**Background**

Moulding shops with injection moulding machines of about 150 to 300 t need a take-out robot. It stands on the fixed platen, lifts the moulded product and the runner out of the open mould, and puts them down separately beside the machine. Moulds change often, so operators must set every travel from a pendant.

**Goals**

- Carry 5 kg of product and tool, with its centre 50 mm off the tool mounting, and a 0.5 kg runner.
- Turn the product from upright to face down.
- Traverse at least 1,250 mm. Each hand needs its own travel of at least 550 mm along the machine and 800 mm vertically. The product tool must reach 700 mm below the platen's top face.
- Keep up with a 10 s moulding cycle.
- Repeat a taught product position within 0.5 mm.
- Drop neither an arm nor a held part when power or air fails.

**Constraints**

- The platen has two rows of five M12 threads, 176 mm between rows and 65 mm pitch.
- In all positions above the platen: at most 2,600 mm across the machine, 1,750 mm along it and 1,450 mm high.
- Mass at most 300 kg, without product.
- Single-phase 230 V, 2.5 kW; air at 6 bar, falling to 5.
- EUROMAP 12 interface to the moulding machine.
- Oil mist and plastic dust; the robot works inside a guard fence.
- 200 robots a year, at a factory cost of no more than EUR 9,000.
- The maker is a mid-sized automation builder. It can turn, weld, grind, mill, paint, saw and do sheet metal work. Its regular suppliers offer castings, mouldings, forgings, gears, extrusions, springs, circuit boards, heat treatment and standard motion parts.

The designer's answer:

**What the brief loads**

The worst position has the carriage at the free end of the traverse and both hands far out from the beam. I estimate 110 kg on the traverse, including 33 kg for the loaded product arm and 23.5 kg for the loaded runner arm. With the arms 1,030 and 860 mm from the traverse beam's middle, they and their frame twist the beam with about 660 N m. That twist, more than the weight, sizes the structure.

**Decisions**

1. **Five servo axes.** Each hand needs its own travel along the machine and its own vertical travel, and both share the traverse. Air cylinders with movable stops would need resetting by hand at every mould change. The flip has only two positions, so it can stay on air, which saves a sixth servo.

2. **Telescopic arms, because of the roof.** The arm carriage's top is 618 mm above the platen. A one-piece arm with 800 mm of stroke would rise to 1,418 mm, and its cable loop adds about 48 mm: too high. Two stages keep the robot to 1,280 mm and give 900 mm of stroke. A belt round the first stage has one run clamped to the carriage and the other to the second stage, so the tool moves twice as far and as fast as the first stage.

3. **A closed steel traverse beam.** Two tubes, 125 x 80 x 5, are welded side by side.
   - Over the 566 mm from the pedestal's end to the carriage they twist about 0.00044 rad, or 0.46 mm at the product arm.
   - Aluminium of the same section would save nearly 40 kg but twist three times as far, and the mass limit doesn't need the saving.
   - Size 20 rails stand 184 mm apart: 660 / 0.184 = 3.6 kN, shared by three blocks a side, each rated 17.8 kN.
   - The rails lie on strips milled and ground after welding.

4. **Two kick beams with the arms between them.** A single beam would have the arms hanging off its side and twisting it.
   - Each 64 x 80 aluminium extrusion has I = 1.76 million mm4. Both arms far out bend the pair about 0.5 mm.
   - In steel they would add 27 kg to the moving mass.
   - Both carriages share one pair of rails and one belt, which serves the cost limit. The price is that one arm must make way for the other, and they never come closer than 170 mm.

5. **Motors that ride along fixed belts.** With motors at the beam's end, each kick carriage would need its own moving belt. Here two idlers wrap the fixed belt round each carriage's pulley. The idlers are 60 mm across, the least for the back of a steel-cord belt.

| Axis | Motor, reducer, pulley | Rated force | Speed | Need |
|---|---|---|---|---|
| Traverse | 750 W, 5:1, 36 teeth | 396 N | 1.8 m/s | 110 kg at 3.6 m/s2 |
| Kick | 400 W, 5:1, 24 teeth | 316 N | 1.2 m/s | 33 kg at 9 m/s2 |
| Lift | 400 W, 10:1, 36 teeth | 421 N at the first stage | 1.8 m/s at the tool | about 413 N, rising at 7.5 m/s2 |

   The lift figure takes 10 kg for the first stage and 8 kg for the loaded second: 10 x 13.6 + 2 x 8 x 17.3. At rest it is about 255 N. Friction comes on top on every axis; the motors' peak, 2.5 times the rated force, covers it. The 1.5 N m motor brake holds 1.5 x 10 / 0.0287 = 520 N.

6. **Two rails for the product arm, one for the runner arm.** The loads differ tenfold. These rails guide the first stages; each second stage runs on one more rail. The first stages are extruded channels round the second stages, which are stock square tubes of 40 and 25 mm.

7. **An air cylinder for the wrist.** The load's centre lies 74 mm from the pivot. Rising at 7.5 m/s2 it asks 5 x 17.3 x 0.074 = 6.4 N m. A 32 mm bore at 5 bar pushes 402 N on an 18.1 mm lever: 7.3 N m. A 25 mm bore would give 4.4. Rollers on the rod's clevis take the link's side thrust, and urethane stoppers end the flip. A two-coil valve and a pilot check valve hold the position when power or air fails.

8. **Jaws for the runner.** A 16 mm cylinder pulls a pin through slanted slots in two crossed jaws. The estimate is 48 N a jaw on a 6 mm sprue after friction.

9. **Ends of travel.** A traverse runaway carries 178 J, and the motor's peak thrust adds 25 J over 25 mm. Hydraulic absorbers rated 340 J in an emergency take it. Polyurethane buffers end the kicks and lifts, and rubber ones stand between the two arm carriages.

10. **Electrics.** The control box hangs at the mould end, across the pedestal from the overhanging beam. It holds five drives and the safety relay. Either of two contactors cuts the drives and sets both brakes. Five cable chains carry power, signals, air and vacuum: one for the traverse, two for the kicks and two over the arms. Zone cams on the beam tell the controller where an arm may go down.

**Making 200 a year**

- Pedestal: laser-cut steel, welded, then ground at foot and top. A casting would need a pattern and still need machining.
- Covers, trays and box: laser-cut and bent sheet, powder coated.
- Kick beams: one extrusion die serves both, since turning the bar end for end swaps the hand. 400 beams a year use 550 m of profile. The first stages have dies too.
- Carriage plates, shoes, pulley housings, wrist fork and knuckle: 6061 aluminium, milled from plate and bar.
- Idlers and axles: turned. Stops, strikers and cams: sawn from bar.
- Bought: rails, servos, reducers, belts, pulleys, cylinders, chains, valves and electrics.

**Assembly and service**

1. Weld, machine and paint pedestal and beam; bolt them together.
2. Fit rails, cable tray, saddle, absorbers and traverse drive; thread and tension the belt.
3. Dowel and bolt on the kick beams; fit their rails and cable tray.
4. Build each arm on a bench. Close the telescope belt's clamp with both pulley housings slack, seat the foot housing on its bridge, then tension at the head.
5. Build each carriage round its arm, runner first, with its cable chains; thread the lift and kick belts.
6. Fit the arm covers, nose, traverse chain and valve shelf; lay leads and hoses; then fit hood and control box. Test brakes and interlocks.

One distributor greases all six traverse blocks. The box door lifts off by keyholes.

**Check against the brief**

- Payload: met at 5 bar with the centre 50 mm off the plate. 60 mm is the limit at this lift acceleration; longer tools need a gentler lift. The runner's 0.5 kg grip is to be tested.
- Upright to face down: met, 90 degrees.
- Travels: met; 1,400 mm traverse, 630 mm along the machine for each hand once the other has made way, 900 mm vertical. The tool's centre reaches 824 mm below the platen face.
- Setting from a pendant: not shown. A socket is fitted, but the pendant isn't in the model yet and must be chosen.
- 10 s cycle: about 6.6 s of moves by calculation; to be tested. Two traverse stops a cycle put 36 W into a 60 W resistor.
- Repeat within 0.5 mm: to be tested. The lowered product arm's inner tube alone bends about 1.4 mm under full kick acceleration and must settle before it grips; that pause has still to be worked out and fitted into the cycle.
- No drop: brakes and check valves are provided; to be tested. Without air the vacuum lasts only until the suction cups leak, so its holding time must be measured before release.
- Platen threads: met, 176 by 65 mm.
- Size: met; 2,350 mm across including the swept lift motors, 1,575 mm along, 1,280 mm high.
- Mass: about 260 kg by estimate; to be weighed.
- Supply: single-phase 230 V and air at 5 to 6 bar: met. The 2.5 kW limit relies on the five axes not all working hard at once: 2,350 W of motors and the 150 W power supply reach it before losses. The draw over a cycle is to be worked out, then to be tested.
- EUROMAP 12: socket and relays fitted; to be tested.
- Oil mist and dust: to be tested; the traverse blocks have wipers, but the belts run open and rely on the fence and on cleaning. The control box's fan draws air through open slots; the filter they need isn't in the model yet.
- Volume: not shown. The processes need no dies beyond the extrusions, but the hours for 200 robots must be set against the shop's capacity.
- EUR 9,000: not costed; the parts list and labour must be priced first. Shared kick rails and belt, stock tubes and the air wrist serve it.

design.py (build123d, millimetres) builds the pieces and their assembly, and ends with product, the parts list, where each made piece names the folder of its shop programs. Its other words: bodies: what moves as one, the first standing still; joins: how the copies of a body hold; joints: a tree, each at 0 in the pose drawn; loops: pins that close a linkage; couples: gears, screws, belts and cables; cables: drawn only; order: each copy with the way it comes from, and how far; show: about six seconds of the product at work; stands: false if it is held, hung or bolted down; mounted: what a wall, door or bench holds; yearly: how many are made in a year; spec: the ratings, loads, sizes and flows of such a product; drives: what moves each axis; tools: tool points with their payload. Part 1 of 6:

FILE: design.py
"""Five-axis traverse take-out robot with a telescopic product arm and a telescopic runner arm.

x runs along the kick frame toward its root, -y along the traverse beam toward its free end, z up from the platen.
"""
import functools
import math
from collections import defaultdict, namedtuple
from contextlib import contextmanager

from build123d import *


UP, DOWN, FRONT, REAR, ROOT, NOSE = (0, 0, 1), (0, 0, -1), (0, -1, 0), (0, 1, 0), (1, 0, 0), (-1, 0, 0)
BOTH = (-1, 1)

# Stock and screws
SKIN, WALL, STRAP, CAP_T, WEB_T, CHEEK_T, DECK_T, PLATE, SADDLE_STOCK = 1.52, 1.9, 3.04, 4.76, 6.35, 7.94, 9.53, 12.7, 15.88
PITCH = {3: 0.5, 4: 0.7, 5: 0.8, 6: 1, 8: 1.25, 10: 1.5, 12: 1.75}
CLEAR = {3: 3.4, 4: 4.5, 5: 5.5, 6: 6.6, 8: 9, 10: 11, 12: 13.5}
HEAD = {3: 5.5, 4: 7, 5: 8.5, 6: 10, 8: 13, 10: 16, 12: 18}
KEY = {3: 2.5, 4: 3, 5: 4, 6: 5, 8: 6, 10: 8, 12: 10}
CLINCH_HOLE = 5.4  # M4 clinch nut
NUT = {3: (5.5, 2.4, 4), 4: (7, 3.2, 5), 5: (8, 4.7, 6.2)}  # ISO 10511: across flats, hexagon, overall
G_1_8, G_1_4 = 9.73, 13.16  # ISO 228 pipe threads
Fitting = namedtuple("Fitting", "name size thread length tube")
FITTINGS = [Fitting("Gripper", "M5", 5, 5, 4), Fitting("Manifold", "M6", 6, 6, 4), Fitting("Wrist", "G1/8", G_1_8, 6, 4), Fitting("Regulator", "G1/4", G_1_4, 8, 8),
            Fitting("Vacuum", "M6", 6, 6, 6)]
FINE_PITCH = {G_1_8: 0.907, G_1_4: 1.337, 25: 1.5}
PRESS, RUN, LEAD_IN = 0.02, 0.03, 0.4  # reamed under a pin's size, reamed over it, chamfer at the mouth
DOWEL, DOWEL_L, ROOT_DOWEL, ROOT_DOWEL_L = 4, 16, 8, 40  # between the carriages' plates, and at the root of the kick frame

# Profile rails: the standard size 20 and the low size 15
Guide = namedtuple("Guide", "size rail_h screw screw_l sink height gap width length steel along across")
GUIDE_20 = Guide(20, 17.5, 5, 16, 8.5, 30, 4.6, 44, 77.5, 50.5, 36, 32)
GUIDE_15 = Guide(15, 12.5, 4, 14, 5.3, 24, 4.5, 34, 56.8, 39.8, 26, 26)
RAIL_PITCH, RAIL_END, BLOCK_THREAD, BLOCK_SINK, SEAL_T = 60, 20, 6, 5.7, 4
SHOULDER_W, SHOULDER_H, ELBOW = 3, 1.5, 4  # the datum edge that milling leaves beside a rail; from a block's end to its grease line

# Pedestal
FOOT_W, FOOT_Y0, FOOT_Y1, GRIND = 210, -155, 195, 0.4
FOOT_H, DECK_H = PLATE - GRIND, DECK_T - GRIND  # ground parallel after welding
FOOT_BOLTS = [(k * 88, 130 - 65 * i, FOOT_H) for k in BOTH for i in range(5)]  # M12, drilled to suit the platen
EARTH_BOLT, EARTH_WASHER_T = (-88, 170, FOOT_H), 1
PEDESTAL_W, DECK_W, DECK_Y0, DECK_Y1 = 140, 240, -824, 200
BEAM_Z = 270
DECK_Z = BEAM_Z - DECK_H
CHEEK_BACK = [(196, DECK_Z), (161, 100), (178, FOOT_H)]
CHEEK_ARCH = [(-150, FOOT_H), (-410, 150), (-690, 159)]
CHEEK_TIP = [CHEEK_ARCH[-1], (-768, 166), (-800, 228)]
WEB_Y, WING_WEB_Y, WING_WEB_H = (140, -115), -715, 100
BEAM_BOLT_X, BEAM_BOLT_Y = 102, [152 - 190 * i for i in range(6)]

# Traverse beam: two tubes welded side by side, with a ground strip under each rail
TUBE_W, TUBE_H, TUBE_T, TUBE_R = 125, 80, 5, 8
BEAM_TOP = BEAM_Z + TUBE_H
BOX_Y = 315
BEAM_Y0, BEAM_Y1 = -1580, BOX_Y - DECK_T
NUT_BAR_W, NUT_BAR_T, NUT_BAR_L = 25, 12, 1130
PLUG_WELD, PLUG_WELD_Y = 14, [y + 30 for y in BEAM_BOLT_Y]
RAIL_X, RAIL_Y, RAIL_L = 92, -672, 1780
STRIP_W, STRIP_T, STRIP_STOCK = 30, 4, 7
RAIL_Z = BEAM_TOP + STRIP_T
BOX_BOLT_X, BOX_BOLT_Z = (-90, 90), (BEAM_Z + 20, BEAM_TOP - 20)
BOX_BOLTS = [(x, z) for x in BOX_BOLT_X for z in BOX_BOLT_Z]
COVER_R = 13
END_CAP = [(-1564, BEAM_TOP), (-1624, BEAM_TOP), (-1602, BEAM_Z), (-1562, BEAM_Z)]
END_CAP_SCREW_X, END_CAP_SCREW_Y = 70, -1572
TRAY_X0, TRAY_W, TRAY_Z, TRAY_Y0, TRAY_Y1 = TUBE_W + CAP_T + 1.5, 119, 216, -1580, BOX_Y - 15
HANGER_Y, HANGER_W, HANGER_SCREW_Z, TRAY_SCREW_X = (-1538, -770, 100), 20, (286, 312), 230
DOG_Y, DOG_Z, DOG_HOLES = (-1550, -111), 379, [(7, -51), (19, -51)]
ANGLE_X, ANGLE_W, ANGLE_LEG, ANGLE_HOLE, ANGLE_REACH = -44, 70, 50, 15, 35

# Control box
BOX_X0, BOX_X1, BOX_D, BOX_Z0, BOX_Z1, BOX_R = -205, 232, 355, 98, 533, 16
BOX_W, BOX_MID = BOX_X1 - BOX_X0, (BOX_Y + BOX_D / 2, (BOX_Z0 + BOX_Z1) / 2)
DOOR_W, DOOR_H, DOOR_LAP, DOOR_LIP, KEYHOLE, KEYHOLE_DROP = 335, 385, 14, 16, 8.5, 10
GEAR_W, GEAR_H, GEAR_POST, GEAR_STUD, SPACER_L = 300, 350, 15, 13, 10
GEAR_X, GEAR_INSET = BOX_X1 - GEAR_POST - CAP_T, 8  # the gear plate faces the door
RIB_W, RIB_T, RIB_L = 25, 12, 390
Unit = namedtuple("Unit", "w h depth spots")  # case, and its places on the plate that carries it
SERVO_DRIVE = Unit(45, 160, 140, [(122 - 50 * i, 78) for i in range(5)])
SUPPLY = Unit(40, 140, 114, [(-127, 78)])
CONTROLLER = Unit(170, 90, 45, [(-63, -52)])
SAFETY_RELAY = Unit(45, 94, 100, [(48, -52)])
TERMINALS = Unit(72, 60, 40, [(111, -36)])
BREAKER = Unit(36, 66, 70, [(112, -136)])
MAINS_FILTER = Unit(50, 66, 40, [(58, -136)])
CONTACTOR = Unit(48, 66, 85, [(0, -136), (-54, -136)])
BRAKE_RELAYS = Unit(32, 66, 60, [(-108, -136)])
BOARD_W, BOARD_H, BOARD_T, BOARD_POST = 150, 70, 1.6, 8
GLAND, SOCKETS, CONVEYOR_SOCKET, BLANK, SPARE_HOLES = (-139, 188), [(-143, 233), (-141, 146)], (-184, 200), (3, 142), [(-60, 190), (-5, 190)]
INTERFACE, INTERFACE_SIZE, INTERFACE_CUT, INTERFACE_HOLES = (-150, 200), (57, 102), (48, 74), (42, 92)  # EUROMAP 12: housing size 32 A, on the far wall
FAN, FAN_HOLES, FAN_AT, REGULATOR_AT, REGULATOR_PORT, ACCESS_D = 80, 71.5, (-130, 450), (-110, -60), 26, 16
GEAR_EARTH, BEAM_EARTH, DOOR_EARTH = (-138, -142), (50, BEAM_Z + TUBE_H / 2), (-100, 150)
SHELF_EARTHS, SHOE_EARTH, LUG_T, LUG_REACH = [(120, 50), (120, 70), (150, 25)], (86, 32), 0.8, 15

# Traverse saddle and hood
MID_Y = -80
SADDLE_X0, SADDLE_X1, SADDLE_W, SADDLE_BLOCK_PITCH = -133, 122, 330, 100
SADDLE_T, SADDLE_SINK, WINDOW_X0, WINDOW_Y = 15, 6.2, -5, 73  # ground on both faces
SADDLE_Z = RAIL_Z + GUIDE_20.height
SADDLE_TOP = SADDLE_Z + SADDLE_T
HOOD_X0, HOOD_X1, HOOD_Z0, HOOD_Z1, HOOD_R = -47, 238, 386, 708, 22
VENT_X, VENT_PITCH, VENT_COUNT, VENT_W, VENT_H, VENT_Z = 90, 10, 22, 4, 72, (529, 629)
HOOD_SCREW_X, HOOD_SCREW_Z = (-28, 108), 393
BEACON_X, BEACON_D = 100, 64
BEACON_SCREWS = [(24 * math.cos(a), 24 * math.sin(a)) for a in map(math.radians, (0, 120, 240))]
PILLARS, PILLAR_L = [(x, k * 82) for x in (-20, 92) for k in BOTH], 140
VALVES, EJECTOR, HOOD_BOARD = Unit(110, 90, 60, [(40, -10)]), Unit(20, 80, 50, [(125, -50), (155, -50)]), (60, 125)
CHECK_VALVE = Unit(32, 46, 30, [(40, 62)])
HOME_X, HOME_REACH, HOME_KEYHOLE_Y = -64, 17, -1300
CAM_W, CAM_H, CAM_SCREW, CAM_SINK, MOULD_ZONE, OUTSIDE_ZONE = 9, 14, 3, 4.5, (-20, 120), (-1340, -700)  # where the arms may go down, along the traverse
DISTRIBUTOR_X, DISTRIBUTOR_L, DISTRIBUTOR, DISTRIBUTOR_SCREW, GREASE_WAY = -123, 50, 18, 12, (-60, -86)
LIMIT_X, LIMIT_Y, LIMIT_SCREWS = TUBE_W + STRAP / 2, -126, [(105, -64), (116, -64)]  # trips 5 past either end of the stroke
SWITCH, SWITCH_L, SWITCH_HOLES, SWITCH_GAP = 18, 36, (22, 32), 1.5  # rated for 5
Buffer = namedtuple("Buffer", "d length thread stud")
BUFFER, LIFT_BUFFER, KICK_BUFFER = Buffer(20, 20, 6, 8), Buffer(20, 30, 6, 8), Buffer(30, 30, 8, 10)
STOP_X, STOP_H = -40, 68
STOP_BUFFER_Z = STOP_H - KICK_BUFFER.d / 2
# A runaway of 110 kg at 1.8 m/s under the motor's peak thrust brings 203 J: about 9.5 kN over a shock absorber's stroke
END_STOP_X, END_STOP_W, END_STOP_H, END_STOP_HOLES, END_STOP_GRIP = -33, 40, 25, 26, 14
SHOCK_D, SHOCK_BODY, SHOCK_L, SHOCK_STROKE, SHOCK_ROD, OVERRUN = 25, 114, 146, 25, 8, 5  # overrun: from the end of the stroke to the absorber
HOLDER_Y, HOLDER_W, HOLDER_L, HOLDER_H, HOLDER_HOLES = 19, 50, 60, 32, (38, 44)

# Kick frame: two extrusions on pads
KICK_W, KICK_H, KICK_SPAN, KICK_X0, KICK_X1, KICK_FLANGE, KICK_WEB, KICK_R, PAD_T = 64, 80, 320, -1255, 120, 10, 5, 3, 17.5
SKIM, ROOT_WASHER_D, ROOT_WASHER_T = 0.5, 20, 2  # milled off where a beam lies on its pad
KICK_Z = SADDLE_TOP + PAD_T - SKIM + KICK_H
KICK_MID, KICK_RAIL_OFF, KICK_BOLT_OFF = (KICK_SPAN - KICK_W) / 2, 146, 127  # each side of the frame's middle
KICK_REAR = MID_Y + KICK_SPAN / 2
KICK_RAIL_X, KICK_RAIL_L = {-1: -615, 1: -617}, {-1: 1060, 1: 1120}  # front and rear
KICK_BOLT_X, ROOT_DOWEL_X = (-92, -40, 92), (-122, 48)
NOSE_CAP = [(-1203, 0), (-1273, 0), (-1273, -KICK_H), (-1235, -KICK_H)]
NOSE_SCREW_X, NOSE_POST, NOSE_STRAP_X, NOSE_STRAP_W = -1244, 35, -1224, 20
NOSE_BUFFERS = [(k * 70, -KICK_H / 2) for k in BOTH]  # close to the beams, where the tie is stiff
KICK_DOGS, KICK_DOG_Z = [(-1156, 1), (-72, -1)], 35
KICK_TRAY_X0, KICK_TRAY_X1, KICK_TRAY_W = -1215, -55, 110
KICK_TRAY_SCREWS = [(-1200 + 278 * i, KICK_Z - 40) for i in range(5)]
GAUGE_X, GAUGE_Z, RAIL_STOP_X, RAIL_STOP_OFF = (-168, -143), 447, -60, 142

# Belt drives: an open HTD 5M belt is clamped at both ends, and two plain idlers lift it round the pulley
BELT_PITCH, BELT_T, TOOTH_H, CORD_LINE = 5, 1.74, 2.06, 0.57
BELT_PRESS = 0.6
SEAT_T, SEAT_L, SEAT_GRIP, SEAT_SLOTS, SEAT_TRAVEL, DRAW_GAP = 10, 90, 35, (28, 45), 9, 10
SHORT_SEAT_L, SHORT_SEAT_HOLES = 55, [(45, k * 7) for k in BOTH]  # at the fixed ends of the traverse and kick belts
BELT_BACK, SEAT_GROOVE = SEAT_T + BELT_T, 2.2
ANCHOR_L, ANCHOR_W, ANCHOR_H, ANCHOR_HOLE = 16, 28, 18, 8
IDLER_D, BEARING_BORE, BEARING_D, BEARING_W, WASHER_T, END_PLAY = 60, 15, 28, 7, 1.6, 0.2  # the least idler for the back of a steel-cord belt; bearing 6902
BEARING_SPAN, SPIGOT_D, SPIGOT_L = 28, 14, 2.5
AXLE_D, WIDE_AXLE_D, AXLE_STEP, AXLE_SCREW, IDLER_WEB, BEARING_SEAT = 28, 25, 18, 8, 25, BEARING_D - 0.01  # the seat is a light press fit, 28 M7
PILOT_D, SHAFT_D, KEY_W, KEY_TOP, REDUCER_L, HUB_L, RIM_T = 50, 19, 6, 12, 58, 10, 1.5
MOTOR_FLANGE, ENCODER_L, PLUG_HALF, SENSOR_PITCH = 7, 21, 16, 11.2
SENSOR_PLUGS, OUTPUT_PLUGS = [(SENSOR_PITCH * (i - 5.5), 19) for i in range(12)], [(12 * i - 25, -27) for i in range(8)]
SUPPLY_PLUG, CONTROL_PLUG = (-54, -27), (0, 6)
SPLITTER_AT = (HOOD_BOARD[0] + SENSOR_PLUGS[-2][0], HOOD_BOARD[1] + SENSOR_PLUGS[-2][1], 48)
Drive = namedtuple("Drive", "name watts torque ratio frame circle screw stator brake flange bolts teeth belt reach shaft hub axle_screw")
TRAVERSE = Drive("Traverse", 750, 2.39, 5, 80, 90, 5, 80, 0, 98, 115, 36, 40, 38, 72, 1, 55)
KICK = Drive("Kick", 400, 1.27, 5, 60, 70, 4, 55, 0, 78, 90, 24, 25, 54, 66, -1, 50)
LIFT = Drive("Lift", 400, 1.27, 10, 60, 70, 4, 55, 38, 78, 90, 36, 25, 54, 66, -1, 70)
EFFICIENCY, MOTOR_RPM, OVERLOAD = 0.95, 3000, 2.5
TRAVERSE_BELT_X, TRAVERSE_BELT_Y, TRAVERSE_SPAN, TRAVERSE_DROP = 22, -1597, 1805, 120
KICK_BELT_X, KICK_BELT_Y, KICK_BELT_SPAN, KICK_DROP = -1271, 32, 1325, 104
IDLER_APART, IDLER_GAP = 38, 5  # an idler's least offset from the middle of its drive, and its least distance from the pulley's teeth
MOUNT_W, MOUNT_EAR, MOUNT_BOLT = 118, 18, 82

# Arms. side: toward the lift motor; half: half the first stage's width; tube: the second stage; kick: the kick pulley's offset
Arm = namedtuple("Arm", "name x side half tube kick stroke")
PRODUCT = Arm("Product", -705, -1, 41, 40, 13, (-325, 305))
RUNNER = Arm("Runner", -500, 1, 25, 25, 43, (-360, 270))
ARMS = (RUNNER, PRODUCT)
TRAVERSE_STROKE, STAGE_STROKE = (-1310, 90), 450  # the tool travels twice as far as the first stage

# Arm carriages, heights from the top of the kick frame
FRONT_Y, REAR_Y, CARRIAGE_Z0, CARRIAGE_Z1, CARRIAGE_R = -152, -3, -58, 122, 20
LIFT_U, LIFT_Z, OUTER_U, ARM_GAP = 113, 48, 146, 10
LIFT_BELT_Y = FRONT_Y - PLATE + LIFT.reach
LIFT_BLOCK_Z, LIFT_RAIL_X = (-24, 88), 32
INNER_TIE_Z, OUTER_TIE_Z = (-44, -6), (-44, -6, 95)
TIE_DOWEL_Z, FRONT_SHOE_DOWEL, REAR_SHOE_DOWEL, KICK_MOUNT_DOWEL = -25, 34, 86.5, 38
SHOE_Z = GUIDE_15.height
SHOE_TOP = SHOE_Z + PLATE
FRONT_SHOE_U, FRONT_SHOE_L, FRONT_SHOE_BLOCK, FRONT_SHOE_SCREWS = 11, 122, 31, (-46, 0, 46)
REAR_SHOE_L, REAR_SHOE_BLOCK, REAR_SHOE_SCREWS = 206, 72, (-96, -77, 77, 96)
RELIEF_L, RELIEF_Z, RELIEF_DEPTH, RELIEF_R = 28, (-1.5, 22), 2.5, 4.5  # where the product carriage passes the kick belt's clamp at the nose
KICK_FACE_Y = KICK_BELT_Y + KICK.reach
KICK_MOUNT_W, KICK_MOUNT_TOP, KICK_MOUNT_BOLT, KICK_COVER_SCREW_Z = 90, 147, 26, (86, 118)
LIFT_COVER_SCREWS = [(-110, 24), (-110, 70)]
KICK_SWITCH_X, KICK_SWITCH_Y, TOW_SCREW_Y = 94, 102, (58, 74)
UP_SWITCH_U, UP_SWITCH_Z, UP_STRAP_U, UP_STRAP_W, UP_STRAP_SCREW_Z = -24, -197, -27, 19, (-48, -20)
HOSE_HOLE, POST_H, GREASE_AT = {PRODUCT: (-72, 86), RUNNER: (-42, 60)}, 52, {PRODUCT: (-56, 110), RUNNER: (36, 110)}
LIFT_BUFFER_X, CARRIAGE_BUFFER_Z = {PRODUCT: (-21, 3), RUNNER: (0,)}, (-KICK_H / 2, 108)  # on the edges of the rear plates

# First stage, heights from its foot
STAGE_Z, STAGE_L, LEG_Y, LEG_GAP, LEG_WALL, LIP_Y, BACK_T = 335, 895, FRONT_Y + GUIDE_15.height, 34, 21, -96, 8
LONG_RAIL_L, LONG_RAIL_Z, ARM_RAIL_L, BACK_RAIL_Z, INNER_RAIL_Z = 880, 447, 660, 418, 455
CATCH_W, CATCH_L, CATCH_H, CATCH_SCREW = 32, 20, 23, 11  # stops the second stage if its belt parts
CATCH_Z = INNER_RAIL_Z - ARM_RAIL_L / 2 - BUFFER.length - CATCH_L / 2
LIFT_BELT_Z, LIFT_SPAN, STRIKER_Z, STRIKER_Y, STRIKER_W = 5, 880, (63, 773), 11, {PRODUCT: 44, RUNNER: 26}
STRIKER_X = {arm: sum(xs) / len(xs) for arm, xs in LIFT_BUFFER_X.items()}
TURN_Y, TURN_Z, TURN_TEETH, TURN_R, TURN_BELT_W, TURN_BELT_T, TURN_PIN = -122, (46, 827), 25, 19.5, 16, 1.2, 8  # T5 belt, taut in the middle of its take-up
HOUSING_D, HOUSING_Z0, HOUSING_Z1, HOUSING_SCREW_Y, HOUSING_SCREW_Z, POCKET_W, POCKET_Z = 54, -12, 46, 16, (27.5, 39.5), 23, 23
HOUSING_R, HEAD_BLOCK = 10, (-116, 832)
HOUSING_PLAY, PLUG_PLAY = 0.4, 0.15  # a side, in the extruded channel and tube

# Second stage, heights from its foot
RAM_Z, RAM_L, RAM_Y, RAM_T = 245, 865, -92, 3
SLIDE_W, SLIDE_T, SLIDE_Z0, SLIDE_Z1, SLIDE_BLOCK_Z, SLIDE_SCREW_Z = 36, 8, 680, 905, (710, 830), (695, 750, 815)
GRIP_W, GRIP_L, GRIP_T, GRIP_GROOVE, GRIP_HOLES = 29, 40, 6, 1.3, [(i * 11.5, k * 14) for i in BOTH for k in BOTH]
GRIP_BASE_T = RAM_Y - TURN_Y - TURN_R - TURN_BELT_T
RAM_GRIP_Z, GRIP_BASE_L, GRIP_BASE_SCREW, FIXED_GRIP_Z = SLIDE_SCREW_Z[-1], 80, 32, 75
SPLICE_HOLES, SPLICE_SCREWS, SPLICE_SINK = [(x, y + k * GRIP_L / 2) for x, y in GRIP_HOLES for k in BOTH], [(0, k * GRIP_L / 2) for k in BOTH], {3: 3.5, 5: 5.2}
FLAG_Z, FLAG_SCREW_Y, DUCT_W, DUCT_D, DUCT_L, DUCT_T, DUCT_SCREW_Z = 64, (-85, -74), 30, 25, 155, 2, (30, 75)
SIDE_HOLE, SIDE_HOLE_D, SIDE_SCREW_Z = (RAM_Y + 10, 48), 9, {PRODUCT: 14, RUNNER: 9}
PLUG_L, PLUG_SCREW_X, PLUG_SCREW_Z, RAM_HOLE_Z, RAM_HOLE_D = 20, (-7, 7), 9, {PRODUCT: 130, RUNNER: 45}, {PRODUCT: 22, RUNNER: 16}

# Wrist, from the foot of the product arm: an air cylinder swings the tool plate through a link
WRIST, WRIST_HOLES, ADAPTER_T, ADAPTER_SINK, CYLINDER_L, WRIST_STROKE = 47, 32.5, 11, 5.5, 84, 40  # ISO 21287, bore 32
FORK_Z, FORK_GAP, FORK_HEAD = -ADAPTER_T - CYLINDER_L, 27, 10
WRIST_PORT_Z = (-ADAPTER_T - 9, FORK_Z + 9)
PIVOT, CRANK_OFF, LINK_T, LINK_PIN, PIVOT_PIN, PIVOT_PIN_L, BUSH_D, BUSH_L = (-14, -173), (22, -15), 10, 6, 8, 45, 10, 8
H7, F7 = 0.01, -0.02  # the middle of each zone: a wrapped bush to ISO 3547 wants an H7 seat and an f7 pin
CRANK = (PIVOT[0] + CRANK_OFF[0], PIVOT[1] + CRANK_OFF[1])
STROKE_SPARE = 1  # the tool plate lands on its stoppers this far before the piston meets a cover
ROD_Z = FORK_Z - 7 - WRIST_STROKE + STROKE_SPARE
CLEVIS_PIN_Z, CLEVIS_W, CLEVIS_NUT, KNUCKLE_SLOT_X = ROD_Z - 16, 20, 8, PIVOT[0] - 10
ROLLER_D, ROLLER_L, ROLLER_FLANGE, ROLLER_FLANGE_T, TRACK_SKIN = 12, 10, 14, 3, 3  # the crosshead's rollers run in tracks in the fork
TOOL_X, TOOL_T, TOOL_W, TOOL_H, TOOL_Z = -30, 8, 60, 60, -169
TOOL_SCREWS = [(k * 9, PIVOT[1] + i * 12) for k in BOTH for i in BOTH]
FORK_TIP_Z = PIVOT[1] - WRIST / 2 - PIVOT[0]
STOPPER_Y, STOPPER_H, STOPPER_STUD = 19, 5.5, 10
STOPPERS = {NOSE: [(-WRIST / 2, k * STOPPER_Y, PIVOT[1] + 28) for k in BOTH], DOWN: [(PIVOT[0] + 20, k * STOPPER_Y, FORK_TIP_Z) for k in BOTH]}
MANIFOLD_X, MANIFOLD_Z, MANIFOLD_L, MANIFOLD, PORT_X = 10, -52, 66, 16, (-24, -8, 8, 24)
MANIFOLD_Y, MANIFOLD_SINK = -WRIST / 2 - STRAP - MANIFOLD / 2, 2.5

# Sprue gripper, from the foot of the runner arm: a pin on the rod runs in a slanted slot of each jaw
GRIPPER_W, GRIPPER_D, GRIPPER_HOLE, GRIPPER_Z0, GRIPPER_Z1, GRIPPER_HEAD, JAW_GAP = 20, 32, 12, -95, -30, 24, 13
JAW_Z, JAW_PIN, CAM_Z, JAW_STROKE, JAW_SWING, JAW_L, TONGUE_T = -161, 4, 29, 15, 16, 39, 4.6
JAW_TOOTH, JAW_FLUTE_R, JAW_FLUTE, GRIPPER_PLUG_Z = 3.5, 3, 0.5, (-62, -89)
SERRATIONS, SERRATION, JAW_FACE, JAW_FACE_L = [2.8 * i for i in range(-3, 4)], 1.2, 0.1, 11
TONGUE_Z, GRIPPER_PORT_Z, ROD_SHOULDER_Z, ROD_THREAD, THIN_NUT = GRIPPER_Z0 - 6.5, GRIPPER_Z1 - 15, GRIPPER_Z0 - 3, 8.5, 2.7
CAM_END = ((CAM_Z - JAW_STROKE) * math.sin(math.radians(JAW_SWING)), (CAM_Z - JAW_STROKE) * math.cos(math.radians(JAW_SWING)))

Chain = namedtuple("Chain", "name high wide radius pitch fixed moving rise screw on_side")
TRAVERSE_CHAIN = Chain("Traverse", 30, 70, 63, 35, 105, 735, 43, 4, False)
KICK_CHAIN = Chain("Kick", 25, 45, 59, 25, 205, 188, 0, 4, False)
ARM_CHAIN = {PRODUCT: Chain("Product", 20, 34, 30, 19, 572, 88, 0, 3, True), RUNNER: Chain("Runner", 15, 20, 40, 19, 586, 102, 0, 3, True)}
CHAIN_PLAY, CHAIN_END_L, CHAIN_CHEEK, CHAIN_BACK = 0.2, 20, 8, 4
CHAIN_X, CHAIN_BEND_Y, KICK_CHAIN_Y, ARM_CHAIN_Z = 178.5, -950, 128, 644
CHAIN_GUIDE_D, CHAIN_GUIDE_Y0, CHAIN_GUIDE_L, CHAIN_GUIDE_PLAY = 8, -1550, 670, 0.3
CHAIN_Z = TRAY_Z + SKIN + CHAIN_PLAY + TRAVERSE_CHAIN.high / 2
CHAIN_TOP_Z = CHAIN_Z + 2 * TRAVERSE_CHAIN.radius + TRAVERSE_CHAIN.rise
CHAIN_FIXED_Y, CHAIN_MOVING_Y = (CHAIN_BEND_Y + run - CHAIN_END_L / 2 for run in (TRAVERSE_CHAIN.fixed, TRAVERSE_CHAIN.moving))
ENTRY, ENTRY_W, ENTRY_H = (CHAIN_X, CHAIN_Z), 60, 34
TOW_Z = CHAIN_TOP_Z + TRAVERSE_CHAIN.high / 2 + CHAIN_PLAY + CHAIN_BACK
KICK_CHAIN_Z = KICK_Z + SHOE_TOP + CAP_T + CHAIN_PLAY + KICK_CHAIN.high / 2 - KICK_CHAIN.radius
KICK_TRAY_Z = KICK_CHAIN_Z - KICK_CHAIN.radius - KICK_CHAIN.high / 2 - CHAIN_PLAY - SKIN

# Sections of the folded pieces: plane, corners of one face (the metal lies to its left), thickness, inside radius
Fold = namedtuple("Fold", "plane corners t r")
END_CAP_FOLD = Fold(Plane.YZ, [(y - BEAM_Y0, z - BEAM_Z) for y, z in END_CAP[::-1]], SKIN, COVER_R)
NOSE_FOLD = Fold(Plane.XZ, NOSE_CAP[::-1], SKIN, COVER_R)
TRAY_FOLD = Fold(Plane.XZ, [(0, 52), (0, 0), (TRAY_W, 0), (TRAY_W, 16)], SKIN, 2)
HANGER_FOLD = Fold(Plane.XZ, [(0, 106), (0, -CAP_T), (118, -CAP_T)], CAP_T, CAP_T)
ANGLE_FOLD = Fold(Plane.YZ, [(0, -ANGLE_LEG), (0, 0), (-ANGLE_LEG, 0)], CAP_T, CAP_T)
BOX_H = BOX_Z1 - BOX_Z0
BOX_FOLD = Fold(Plane.YZ, [(BOX_D / 2 - 0.2, BOX_H), (0, BOX_H), (0, 0), (BOX_D, 0), (BOX_D, BOX_H), (BOX_D / 2 + 0.2, BOX_H)], WALL, BOX_R)
DOOR_FOLD = Fold(Plane.XZ, [(0, -DOOR_H / 2), (0, DOOR_H / 2), (-DOOR_LIP, DOOR_H / 2)], WALL, WALL)
HOOD_H = HOOD_Z1 - HOOD_Z0
HOOD_FOLD = Fold(Plane.YZ, [(-SADDLE_W / 2, 0), (-SADDLE_W / 2, HOOD_H), (SADDLE_W / 2, HOOD_H), (SADDLE_W / 2, 0)], SKIN, HOOD_R)
TOW_FOLD = Fold(Plane.XZ, [(0, KICK_Z + 3 - TOW_Z), (0, 0), (107, 0)], CAP_T, CAP_T)
KICK_TRAY_FOLD = Fold(Plane.YZ, [(0, 49), (0, 0), (KICK_TRAY_W, 0), (KICK_TRAY_W, 44)], SKIN, SKIN)
LIFT_COVER_FOLD = Fold(Plane.XZ, [(-76, CARRIAGE_Z1), (0, CARRIAGE_Z1), (0, 4)], SKIN, CARRIAGE_R)
KICK_COVER_FOLD = Fold(Plane.XZ, [(k * KICK_MOUNT_W / 2, z) for k, z in ((-1, 74), (-1, KICK_MOUNT_TOP), (1, KICK_MOUNT_TOP), (1, 74))], SKIN, COVER_R)
POST_FOLD = Fold(Plane.YZ, [(0, POST_H), (0, 0), (90, 0)], STRAP, STRAP)


# ---------------------------------------------------------------- features

def at(x, y, z, up=UP, along=None):
    """A place whose z points up and whose x points along."""
    return Location(Plane((x, y, z), x_dir=along or (REAR if abs(Vector(up).X) > 0.5 else ROOT), z_dir=up))


def point(place, *p):
    return tuple(round(v, 3) for v in (place * Pos(*p)).position)


def way_of(place, way=UP):
    return tuple(round(v, 6) + 0.0 for v in (place * Pos(*way)).position - place.position)


def square(a, b=None):
    """The corners of a hole pattern, a by b."""
    return [(i * a / 2, k * (b or a) / 2) for i in BOTH for k in BOTH]


def level(spots, z):
    return [(x, y, z) for x, y in spots]


def outline(corners):
    """A polygon; a corner with a third number is rounded to that radius."""
    with BuildSketch() as sketch:
        Polygon(*[c[:2] for c in corners], align=None)
        for x, y, radius in sorted((c for c in corners if len(c) > 2 and c[2]), key=lambda c: c[2]):
            fillet(sketch.vertices().sort_by_distance((x, y, 0))[0], radius)
    return sketch.sketch


def prism(plane, corners, start, end, mode=Mode.ADD):
    extrude(plane.offset(start) * outline(corners), end - start, dir=plane.z_dir, mode=mode)


def rectangle(u0, u1, v0, v1, r=0):
    return [(u0, v0, r), (u1, v0, r), (u1, v1, r), (u0, v1, r)]


def block(x0, x1, y0, y1, z0, z1, mode=Mode.ADD):
    with Locations(((x0 + x1) / 2, (y0 + y1) / 2, (z0 + z1) / 2)):
        Box(abs(x1 - x0), abs(y1 - y0), abs(z1 - z0), mode=mode)


def disc(d, z0, z1, mode=Mode.ADD):
    with Locations((0, 0, (z0 + z1) / 2)):
        Cylinder(d / 2, abs(z1 - z0), mode=mode)


def turned(corners):
    """A body of revolution about z from (radius, z) corners."""
    revolve(Plane.XZ * outline(corners), Axis.Z)


def folded(fold, start, end):
    """Sheet bent to a section."""
    face = [Vector(c) for c in fold.corners]
    ways = [(b - a).normalized() for a, b in zip(face, face[1:])]
    near, far = [], []
    for p, a, b in zip(face, ways[:1] + ways, ways + ways[-1:]):
        q = p + Vector(UP).cross(a + b) * (fold.t / (1 + a.dot(b)))
        turn = a.cross(b).Z
        radii = (0, 0) if abs(turn) < 1e-6 else (fold.r + fold.t, fold.r) if turn > 0 else (fold.r, fold.r + fold.t)
        near.append((p.X, p.Y, radii[0]))
        far.append((q.X, q.Y, radii[1]))
    prism(fold.plane, near + far[::-1], start, end)


def drill(points, way, d, depth):
    """Holes into a face that looks that way."""
    with Locations(*[at(*p, way) for p in points]):
        Cylinder(d / 2, depth, align=(Align.CENTER, Align.CENTER, Align.MAX), mode=Mode.SUBTRACT)


def tap(points, way, m, depth):
    """Blind threads, drilled three pitches deeper."""
    drill(points, way, m, depth)
    drill(points, way, round(m - PITCH[m], 1), depth + 3 * PITCH[m])


def counterbore(points, way, m, sink, depth):
    drill(points, way, CLEAR[m], depth)
    drill(points, way, HEAD[m] + 0.8, sink)


def dowel_seats(points, way):
    """Blind holes, reamed to slide onto dowels that stand in the next piece."""
    drill(points, way, DOWEL + RUN, DOWEL_L / 2 + 1.5)
    drill(points, way, DOWEL - 0.2, DOWEL_L / 2 + 2)


def lead_in(points, way, d):
    with Locations(*[at(*p, way) for p in points]):
        Cone(d / 2 - LEAD_IN, d / 2 + LEAD_IN, 2 * LEAD_IN, align=(Align.CENTER, Align.CENTER, Align.MAX), mode=Mode.SUBTRACT)


def slots(plane, spots, length, width, depth, angle=0):
    with BuildSketch(plane) as sketch:
        with Locations(*spots):
            SlotOverall(length, width, rotation=angle)
    extrude(sketch.sketch, depth, both=True, mode=Mode.SUBTRACT)


# ---------------------------------------------------------------- patterns and frames that several pieces share

def rail_holes(length, middle=0):
    pitches = (length - 2 * RAIL_END) // RAIL_PITCH
    return [middle + RAIL_PITCH * (i - pitches / 2) for i in range(pitches + 1)]


def block_holes(middles, a=GUIDE_15.along, b=GUIDE_15.across):
    return [(u + i, v + k) for u, v in middles for i, k in square(a, b)]


def ear_holes(unit):
    return [(0, k * (unit.h / 2 - 5)) for k in BOTH]


def unit_holes(*units):
    return [(x + i, y + k) for unit in units for x, y in unit.spots for i, k in ear_holes(unit)]


def board_holes(middle=(0, 0)):
    return block_holes([middle], BOARD_W - 10, BOARD_H - 10)


def pulley_r(drive):
    """The radius over the teeth."""
    return drive.teeth * BELT_PITCH / (2 * math.pi) - CORD_LINE


def idler_spots(drive, drop):
    y, clear = BELT_BACK - BELT_PRESS + IDLER_D / 2 - drop, pulley_r(drive) + IDLER_GAP + IDLER_D / 2
    return [(k * round(math.sqrt(max(clear ** 2 - y ** 2, IDLER_APART ** 2))), y) for k in BOTH]


def extra_wrap(drive, drop):
    """How far past a quarter turn the belt lies on each idler, in radians."""
    x, y = idler_spots(drive, drop)[1]
    return math.atan2(-y, x) - math.acos((pulley_r(drive) + BELT_T + IDLER_D / 2) / math.hypot(x, y))


def belt_length(drive, span, *drops):
    """From clamp to clamp, under the idlers and round the pulley of each drive."""
    length, radii = span - 2 * (SEAT_L - SEAT_GRIP), pulley_r(drive) + BELT_T + IDLER_D / 2
    for drop in drops:
        x, y = idler_spots(drive, drop)[1]
        length += radii * (math.pi + 2 * extra_wrap(drive, drop)) + 2 * math.sqrt(x ** 2 + y ** 2 - radii ** 2) - 2 * x
    return BELT_PITCH * round(length / BELT_PITCH)


def idler_l(drive):
    return drive.belt + 3


def axle_l(drive):
    to_belt = KICK_BELT_Y - REAR_Y - PLATE if drive is KICK else drive.reach - PLATE
    return to_belt + BEARING_SPAN / 2 + END_PLAY


def seat_screws(drive, span):
    """Along and across a belt. At a lift's fixed end they stand at the ends of their slots, so the seat can't slip."""
    fixed = [(s - SEAT_TRAVEL / 2, 0) for s in SEAT_SLOTS] if drive is LIFT else SHORT_SEAT_HOLES
    return fixed + [(span - s, 0) for s in SEAT_SLOTS]


def cam_screws(zone):
    count = 2 + (zone[1] - zone[0]) // 400
    return [zone[0] + 8 + (zone[1] - zone[0] - 16) * i / (count - 1) for i in range(count)]


def cap_holes(belt):
    return block_holes([(SEAT_L - SEAT_GRIP / 2, 0)], 20, belt + 9)


def chain_end_size(chain):
    """Width and depth inside a chain's end bracket, and half the pitch of its screws."""
    across, deep = (chain.high, chain.wide) if chain.on_side else (chain.wide, chain.high)
    return across + 2 * CHAIN_PLAY, deep + 2 * CHAIN_PLAY, across / 2 + CHAIN_PLAY + CHAIN_CHEEK / 2


def back_y(arm):
    """The inner face of the first stage's back wall."""
    return RAM_Y + arm.tube + SLIDE_T + GUIDE_15.height


def inner_u(arm):
    return -arm.half - ARM_GAP - PLATE / 2


def tie_screws(arm):
    return [(arm.side * inner_u(arm), z) for z in INNER_TIE_Z] + [(arm.side * (OUTER_U + PLATE / 2), z) for z in OUTER_TIE_Z]


def front_dowels(arm):
    """Those of the shoe, and those of the ties."""
    ties = [(arm.side * u, TIE_DOWEL_Z) for u in (inner_u(arm), OUTER_U + PLATE / 2)]
    return [(arm.side * FRONT_SHOE_U + k * FRONT_SHOE_DOWEL, SHOE_Z + PLATE / 2) for k in BOTH], ties


def rear_dowels(arm):
    return [(arm.side * arm.kick + k * REAR_SHOE_DOWEL, SHOE_Z + PLATE / 2) for k in BOTH], front_dowels(arm)[1]


def lift_blocks(arm):
    return [(x, z) for x in ((-LIFT_RAIL_X, LIFT_RAIL_X) if arm is PRODUCT else (0,)) for z in LIFT_BLOCK_Z]


def bridge_screws(arm):
    return [(k * 29, LEG_Y + 4) if arm is PRODUCT else (k * 21, -106) for k in BOTH]


def foot_screws(arm):
    return bridge_screws(arm) if arm is PRODUCT else [(21, y) for y in (-118, -104)]


def post_screws(arm):
    return [(x, REAR_Y + PLATE / 2) for x in ((-69, -51) if arm is PRODUCT else (-50, -30))]


def kick_bend_x(arm):
    return arm.x + arm.side * (arm.kick + REAR_SHOE_BLOCK - CHAIN_END_L / 2 + KICK_CHAIN.moving)


def kick_anchor_x(arm):
    return kick_bend_x(arm) - arm.side * (KICK_CHAIN.fixed - CHAIN_END_L / 2)


# A drive's frame lies on its reducer's flange: z is the output shaft, and the belt runs along x, on the side of -y.
def lift_frame(arm):
    return at(arm.side * LIFT_U, FRONT_Y - PLATE, LIFT_Z, REAR, (0, 0, arm.side))


def kick_frame(arm):
    return at(arm.side * arm.kick, KICK_FACE_Y, KICK_DROP, FRONT)


TRAVERSE_FRAME = at(TRAVERSE_BELT_X + TRAVERSE.reach, MID_Y, BEAM_TOP + TRAVERSE_DROP, NOSE, FRONT)
HOME_SWITCH, LIMIT_SWITCH = at(HOME_X, -SADDLE_W / 2 - HOME_REACH, -SADDLE_T, DOWN, REAR), at(LIMIT_X, LIMIT_Y, 0, DOWN, REAR)
ZONE_SWITCH = Rot(0, 0, 180) * HOME_SWITCH
CAMS = [(name, zone, Pos(0, MID_Y, BEAM_TOP) * Pos(point(switch, SWITCH / 2, 0, 0)[:2]))
        for name, zone, switch in (("Mould zone cam", MOULD_ZONE, HOME_SWITCH), ("Outside zone cam", OUTSIDE_ZONE, ZONE_SWITCH))]
END_STOP_Y = [MID_Y + HOLDER_Y + end + k * (SHOCK_L + OVERRUN + END_STOP_W / 2) for k, end in zip(BOTH, TRAVERSE_STROKE)]
HOLDER_SCREWS = block_holes([(END_STOP_X, HOLDER_Y)], *HOLDER_HOLES) + [(END_STOP_X + k * HOLDER_HOLES[0] / 2, HOLDER_Y) for k in BOTH]
MOUNT_X = TRAVERSE_BELT_X + TRAVERSE.reach - PLATE / 2
SADDLE_BLOCKS = [(k * RAIL_X, i * SADDLE_BLOCK_PITCH) for k in BOTH for i in (-1, 0, 1)]
DOOR_SCREWS = square(DOOR_W - DOOR_LAP, DOOR_H - 90)
ELBOWS = [(x, y - GUIDE_20.length / 2 - ELBOW) for x, y in SADDLE_BLOCKS]
GEAR_STUDS, ANGLE_SCREWS = square(GEAR_W - 2 * GEAR_INSET, GEAR_H - 2 * GEAR_INSET), [(ANGLE_X + k * ANGLE_HOLE, BEAM_Z - ANGLE_REACH) for k in BOTH]
ACCESS_HOLES = [*BOX_BOLTS, *ANGLE_SCREWS, BEAM_EARTH]
NOSE_TIE_SCREWS = block_holes([(k * KICK_MID, -KICK_H / 2) for k in BOTH], 36, KICK_H - KICK_FLANGE)
RAM_CHAIN_Z = ARM_CHAIN_Z + ARM_CHAIN[PRODUCT].fixed - ARM_CHAIN[PRODUCT].moving + CHAIN_END_L / 2 - RAM_Z


def reducer_seat(frame, drive, drop=None):
    """Pilot bore and threads for a reducer, and seats for its idlers."""
    out = way_of(frame, DOWN)
    drill([point(frame, 0, 0, 0)], out, PILOT_D, PLATE)
    lead_in([point(frame, 0, 0, 0)], out, PILOT_D)
    drill([point(frame, *p, 0) for p in square(drive.bolts / math.sqrt(2))], out, 5, PLATE)
    if drop:
        idler_seats([point(frame, *p, PLATE) for p in idler_spots(drive, drop)], way_of(frame))


def idler_seats(points, way):
    drill(points, way, AXLE_SCREW, PLATE)
    drill(points, way, SPIGOT_D, SPIGOT_L + 0.3)


# ---------------------------------------------------------------- pedestal and traverse beam

def make_foot():
    with BuildPart() as foot:
        prism(Plane.XY, rectangle(-FOOT_W / 2, FOOT_W / 2, FOOT_Y0, FOOT_Y1, 4), 0, FOOT_H)
        drill(FOOT_BOLTS, UP, CLEAR[12], FOOT_H)
        drill([EARTH_BOLT], UP, 12, FOOT_H)
        drill([(0, sum(WEB_Y) / 2, FOOT_H)], UP, 40, FOOT_H)  # vents the column
    return foot.part


def make_pedestal_cheek():
    with BuildPart() as cheek:
        with BuildSketch(Plane.YZ):
            with BuildLine():
                for arc in (CHEEK_BACK, CHEEK_ARCH, CHEEK_TIP):
                    ThreePointArc(*arc)
                Line(CHEEK_BACK[-1], CHEEK_ARCH[0])
                Polyline(CHEEK_TIP[-1], (CHEEK_TIP[-1][0], DECK_Z), CHEEK_BACK[0])
            make_face()
        extrude(amount=CHEEK_T / 2, both=True)
    return cheek.part


def make_pedestal_web(height=DECK_Z - FOOT_H):
    half = PEDESTAL_W / 2 - CHEEK_T
    with BuildPart() as web:
        block(-half, half, 0, WEB_T, -height, 0)
    return web.part


def make_pedestal_deck():
    with BuildPart() as deck:
        prism(Plane.XY, rectangle(-DECK_W / 2, DECK_W / 2, DECK_Y0, DECK_Y1, 4), 0, DECK_H)
        drill([(k * BEAM_BOLT_X, y, 0) for k in BOTH for y in BEAM_BOLT_Y], DOWN, CLEAR[10], DECK_H)
    return deck.part


def make_beam_tube(side):
    """side -1: the front cell; 1: the rear one, which carries the belt, the tray and the dogs."""
    _, zone, cam = CAMS[side > 0]
    with BuildPart() as tube:
        prism(Plane.XZ, rectangle(0, side * TUBE_W, 0, TUBE_H, TUBE_R), -BEAM_Y1, -BEAM_Y0)
        prism(Plane.XZ, rectangle(side * TUBE_T, side * (TUBE_W - TUBE_T), TUBE_T, TUBE_H - TUBE_T, TUBE_R - TUBE_T), -BEAM_Y1, -BEAM_Y0, Mode.SUBTRACT)
        drill([(side * RAIL_X, y, TUBE_H) for y in rail_holes(RAIL_L, RAIL_Y)], UP, 5, TUBE_T)
        drill([(side * BEAM_BOLT_X, y, 0) for y in BEAM_BOLT_Y], DOWN, CLEAR[10], TUBE_T)
        drill([(side * BEAM_BOLT_X, y, 0) for y in PLUG_WELD_Y], DOWN, PLUG_WELD, TUBE_T)
        drill([point(cam, 0, y, -BEAM_Z) for y in cam_screws(zone)], UP, CAM_SCREW, TUBE_T)
        for z, way in ((0, DOWN), (TUBE_H, UP)):
            drill([(side * END_CAP_SCREW_X, END_CAP_SCREW_Y, z)], way, 4, TUBE_T)
        if side > 0:
            far = TRAVERSE_BELT_Y + TRAVERSE_SPAN
            drill([(TRAVERSE_BELT_X + v, TRAVERSE_BELT_Y + s, TUBE_H) for s, v in seat_screws(TRAVERSE, TRAVERSE_SPAN)], UP, 5, TUBE_T)
            drill([(TRAVERSE_BELT_X + k * ANCHOR_HOLE, far + DRAW_GAP + ANCHOR_L / 2, TUBE_H) for k in BOTH], UP, 4, TUBE_T)
            drill([(TUBE_W, y, z - BEAM_Z) for y in HANGER_Y for z in HANGER_SCREW_Z], ROOT, 5, TUBE_T)
            drill([(TUBE_W, y + u, DOG_Z + v - BEAM_Z) for y in DOG_Y for u, v in DOG_HOLES], ROOT, 4, TUBE_T + 1)
        else:
            drill([(ANGLE_X + k * ANGLE_HOLE, BOX_Y - ANGLE_REACH, 0) for k in BOTH], DOWN, 5, TUBE_T)
            drill(level(block_holes([(END_STOP_X, y) for y in END_STOP_Y], END_STOP_HOLES, END_STOP_HOLES), TUBE_H), UP, 6, TUBE_T)
            drill([(HOME_X, HOME_KEYHOLE_Y, 0)], DOWN, CLEAR[8], TUBE_H)  # a key reaches the home switch's screws through here
    return tube.part


def make_rail_strip():
    with BuildPart() as strip:
        block(-STRIP_W / 2, STRIP_W / 2, -RAIL_L / 2, RAIL_L / 2, 0, STRIP_STOCK)
        block(-STRIP_W / 2, GUIDE_20.size / 2, -RAIL_L / 2, RAIL_L / 2, STRIP_T, STRIP_STOCK, Mode.SUBTRACT)  # the rail's seat and datum edge
        drill([(0, y, STRIP_T) for y in rail_holes(RAIL_L)], UP, 5, STRIP_T)
    return strip.part


def make_nut_bar():
    with BuildPart() as bar:
        block(-NUT_BAR_W / 2, NUT_BAR_W / 2, BEAM_Y1 - NUT_BAR_L, BEAM_Y1 - 10, 0, NUT_BAR_T)
        drill([(0, y, 0) for y in BEAM_BOLT_Y], DOWN, 10, NUT_BAR_T)
    return bar.part


def make_beam_end_plate():
    with BuildPart() as plate:
        prism(Plane.XZ, rectangle(-TUBE_W, TUBE_W, 0, TUBE_H, TUBE_R), 0, DECK_T)
        drill([(x, 0, z - BEAM_Z) for x, z in BOX_BOLTS], REAR, 8, DECK_T)
        drill([(BEAM_EARTH[0], 0, BEAM_EARTH[1] - BEAM_Z)], REAR, 5, DECK_T)
    return plate.part


def make_end_cap():
    with BuildPart() as cap:
        folded(END_CAP_FOLD, -TUBE_W - 0.5, TUBE_W + 0.5)
        drill([(k * END_CAP_SCREW_X, END_CAP_SCREW_Y - BEAM_Y0, -SKIN) for k in BOTH], DOWN, CLEAR[5], TUBE_H + 2 * SKIN)
    return cap.part


def make_end_cap_cheek():
    (y0, z0), (y1, _), (y2, z1), (y3, _) = END_CAP_FOLD.corners
    r = COVER_R + SKIN
    with BuildPart() as cheek:
        prism(Plane.YZ, [(y0, z0 - SKIN), (y1 - 1.1, z0 - SKIN, r), (y2 - 2, z1 + SKIN, r), (y3 - 10, z1 + SKIN), (y3 - 14, z0 + 32, 60)], -SKIN / 2, SKIN / 2)
    return cheek.part


def make_chain_tray():
    half = chain_end_size(TRAVERSE_CHAIN)[2]
    with BuildPart() as tray:
        folded(TRAY_FOLD, -TRAY_Y1, -TRAY_Y0)
        for x in (0, TRAY_W):  # the walls stop short of the tip
            prism(Plane.XY, rectangle(x - 8, x + 8, TRAY_Y0 - 10, TRAY_Y0 + 28, 3), 0, 60, Mode.SUBTRACT)
        drill([(TRAY_SCREW_X - TRAY_X0, y, 0) for y in HANGER_Y], DOWN, CLEAR[5], SKIN)
        drill([(CHAIN_X - TRAY_X0 + k * half, CHAIN_FIXED_Y, 0) for k in BOTH], DOWN, CLINCH_HOLE, SKIN)
    return tray.part


def make_chain_guide():
    """One of two rods in the tray, between which the chain lays itself down."""
    with BuildPart() as rod:
        disc(CHAIN_GUIDE_D, 0, CHAIN_GUIDE_L)
    return rod.part


def make_tray_hanger():
    with BuildPart() as hanger:
        folded(HANGER_FOLD, -HANGER_W / 2, HANGER_W / 2)
        drill([(0, 0, z - TRAY_Z) for z in HANGER_SCREW_Z], NOSE, CLEAR[5], CAP_T)
        drill([(TRAY_SCREW_X - TUBE_W, 0, 0)], UP, 4, CAP_T)
    return hanger.part


def make_limit_dog():
    with BuildPart() as dog:
        prism(Plane.XY, [(0, -57, 2), (26, -57, 2), (26, -30, 2), (20, -30, 2), (20, -9, 2), (38, -9, 2), (38, 0, 2), (9, 0, 4), (9, -22, 2), (0, -22, 2)], -STRAP / 2, STRAP / 2)
        drill(level(DOG_HOLES, STRAP / 2), UP, CLEAR[4], STRAP)
    return dog.part


def make_end_stop():
    w = END_STOP_W / 2
    with BuildPart() as stop:
        block(-w, w, -w, w, 0, END_STOP_H)
        counterbore(level(square(END_STOP_HOLES), END_STOP_H), UP, 6, END_STOP_H - END_STOP_GRIP, END_STOP_H)
    return stop.part

def make_absorber_holder():
    """Hangs under the saddle. The two shock absorbers screw in back to back, and so lock each other."""
    with BuildPart() as holder:
        block(-HOLDER_W / 2, HOLDER_W / 2, -HOLDER_L / 2, HOLDER_L / 2, -HOLDER_H, 0)
        drill([(0, HOLDER_L / 2, -HOLDER_H / 2)], REAR, SHOCK_D, HOLDER_L)
        tap([(x - END_STOP_X, y - HOLDER_Y, 0) for x, y in HOLDER_SCREWS], UP, 6, 12)
    return holder.part


def make_zone_cam(zone):
    """The guide blocks pass it on one side, and the absorber holder on the other."""
    with BuildPart() as cam:
        block(-CAM_W / 2, CAM_W / 2, *zone, 0, CAM_H)
        counterbore([(0, y, CAM_H) for y in cam_screws(zone)], UP, CAM_SCREW, CAM_SINK, CAM_H)
    return cam.part


# ---------------------------------------------------------------- control box

def make_box_shell():
    def wall(spots, y=0):
        return [(x, y, z - BOX_Z0) for x, z in spots]

    with BuildPart() as shell:
        folded(BOX_FOLD, BOX_X0, BOX_X1)
        drill(wall(BOX_BOLTS), FRONT, CLEAR[8], WALL)
        drill(wall([*ANGLE_SCREWS, BEAM_EARTH, *SPARE_HOLES]), FRONT, CLEAR[5], WALL)
        drill(wall([GLAND, *SOCKETS]), FRONT, 25.2, WALL)
        drill(wall([BLANK]), FRONT, 32, WALL)
        drill(wall([CONVEYOR_SOCKET]), FRONT, 16, WALL)
        drill(wall([(CONVEYOR_SOCKET[0], CONVEYOR_SOCKET[1] + k * 18) for k in BOTH]), FRONT, CLEAR[3], WALL)
        drill(wall(block_holes([BLANK], 32, 32)), FRONT, CLEAR[3], WALL)
        x, z = ENTRY[0], ENTRY[1] - BOX_Z0
        prism(Plane.XZ, rectangle(x - ENTRY_W / 2 - 2, x + ENTRY_W / 2 + 2, z - ENTRY_H / 2 - 2, z + ENTRY_H / 2 + 2, 6), -WALL, 0, Mode.SUBTRACT)
        far_wall, ((x, z), (w, h)) = Plane((0, BOX_D, -BOX_Z0), x_dir=ROOT, z_dir=FRONT), (INTERFACE, INTERFACE_CUT)
        prism(far_wall, rectangle(x - w / 2, x + w / 2, z - h / 2, z + h / 2, 3), 0, WALL, Mode.SUBTRACT)
        slots(far_wall, [(FAN_AT[0] + 8 * i, FAN_AT[1]) for i in range(-3, 4)], 60, 5, WALL, 90)
        drill(wall(block_holes([INTERFACE], *INTERFACE_HOLES) + block_holes([FAN_AT], FAN_HOLES, FAN_HOLES), BOX_D), REAR, CLEAR[4], WALL)
        drill(wall(ACCESS_HOLES, BOX_D), REAR, ACCESS_D, WALL)  # a straight driver reaches the box's fixing screws through these
        slots(Plane.XY, [(-40 + 12 * i, BOX_D / 2) for i in range(20)], 80, VENT_W, WALL, 90)  # air inlet
    return shell.part


def make_box_rib():
    """Spreads the box's overhang from its bolts over the height of the wall."""
    with BuildPart() as rib:
        block(-RIB_W / 2, RIB_W / 2, 0, RIB_T, -RIB_L / 2, RIB_L / 2)
        drill([(0, 0, z - sum(BOX_BOLT_Z) / 2) for z in BOX_BOLT_Z], FRONT, CLEAR[8], RIB_T)
    return rib.part


def box_panel():
    prism(Plane.YZ, rectangle(-BOX_D / 2, BOX_D / 2, -BOX_H / 2, BOX_H / 2, BOX_R + WALL), 0, WALL)


def make_box_frame():
    w, h = DOOR_W / 2 - DOOR_LAP, DOOR_H / 2 - DOOR_LAP
    with BuildPart() as frame:
        box_panel()
        prism(Plane.YZ, rectangle(-w, w, -h, h, 4), 0, WALL, Mode.SUBTRACT)
        drill([(0, *p) for p in DOOR_SCREWS], NOSE, CLINCH_HOLE, WALL)
    return frame.part


def make_box_back():
    with BuildPart() as back:
        box_panel()
        drill([(0, *p) for p in GEAR_STUDS], NOSE, CLEAR[5], WALL)
        drill([(0, REGULATOR_AT[0] + k * 28, REGULATOR_AT[1]) for k in BOTH], NOSE, CLEAR[4], WALL)
    return back.part


def make_box_door():
    """Hangs by keyholes on its four screws, which are only loosened, and lifts off by its lip"""
    with BuildPart() as door:
        folded(DOOR_FOLD, -DOOR_W / 2, DOOR_W / 2)
        prism(Plane.YZ, rectangle(-DOOR_W / 2, DOOR_W / 2, -DOOR_H / 2, DOOR_H, 12), -DOOR_LIP, 0, Mode.INTERSECT)
        slots(Plane.YZ, [(y, z - KEYHOLE_DROP / 2) for y, z in DOOR_SCREWS], KEYHOLE_DROP + CLEAR[4], CLEAR[4] + 0.3, WALL, 90)
        drill([(0, y, z - KEYHOLE_DROP) for y, z in DOOR_SCREWS], ROOT, KEYHOLE, WALL)
        drill([(0, *DOOR_EARTH)], ROOT, CLEAR[5], WALL)
    return door.part


def make_blanking_plate():
    with BuildPart() as plate:
        prism(Plane.XY, rectangle(-21, 21, -21, 21, 5), 0, STRAP)
        drill(level(square(32), STRAP), UP, 3, STRAP)
    return plate.part


def make_gear_plate():
    with BuildPart() as plate:
        prism(Plane.XY, rectangle(-GEAR_W / 2, GEAR_W / 2, -GEAR_H / 2, GEAR_H / 2, 4), -CAP_T, 0)
        drill(level(unit_holes(SERVO_DRIVE, SUPPLY, CONTROLLER, SAFETY_RELAY, BREAKER, MAINS_FILTER, CONTACTOR, BRAKE_RELAYS, TERMINALS), 0), UP, 4, CAP_T)
        drill(level(GEAR_STUDS, 0), UP, CLEAR[5] + 0.3, CAP_T)
        drill([(*GEAR_EARTH, 0)], UP, 5, CAP_T)
    return plate.part


def make_box_angle():
    with BuildPart() as angle:
        folded(ANGLE_FOLD, -ANGLE_W / 2, ANGLE_W / 2)
        drill([(k * ANGLE_HOLE, -ANGLE_REACH, 0) for k in BOTH], UP, CLEAR[5], CAP_T)
        drill([(k * ANGLE_HOLE, 0, -ANGLE_REACH) for k in BOTH], REAR, 5, CAP_T)
    return angle.part
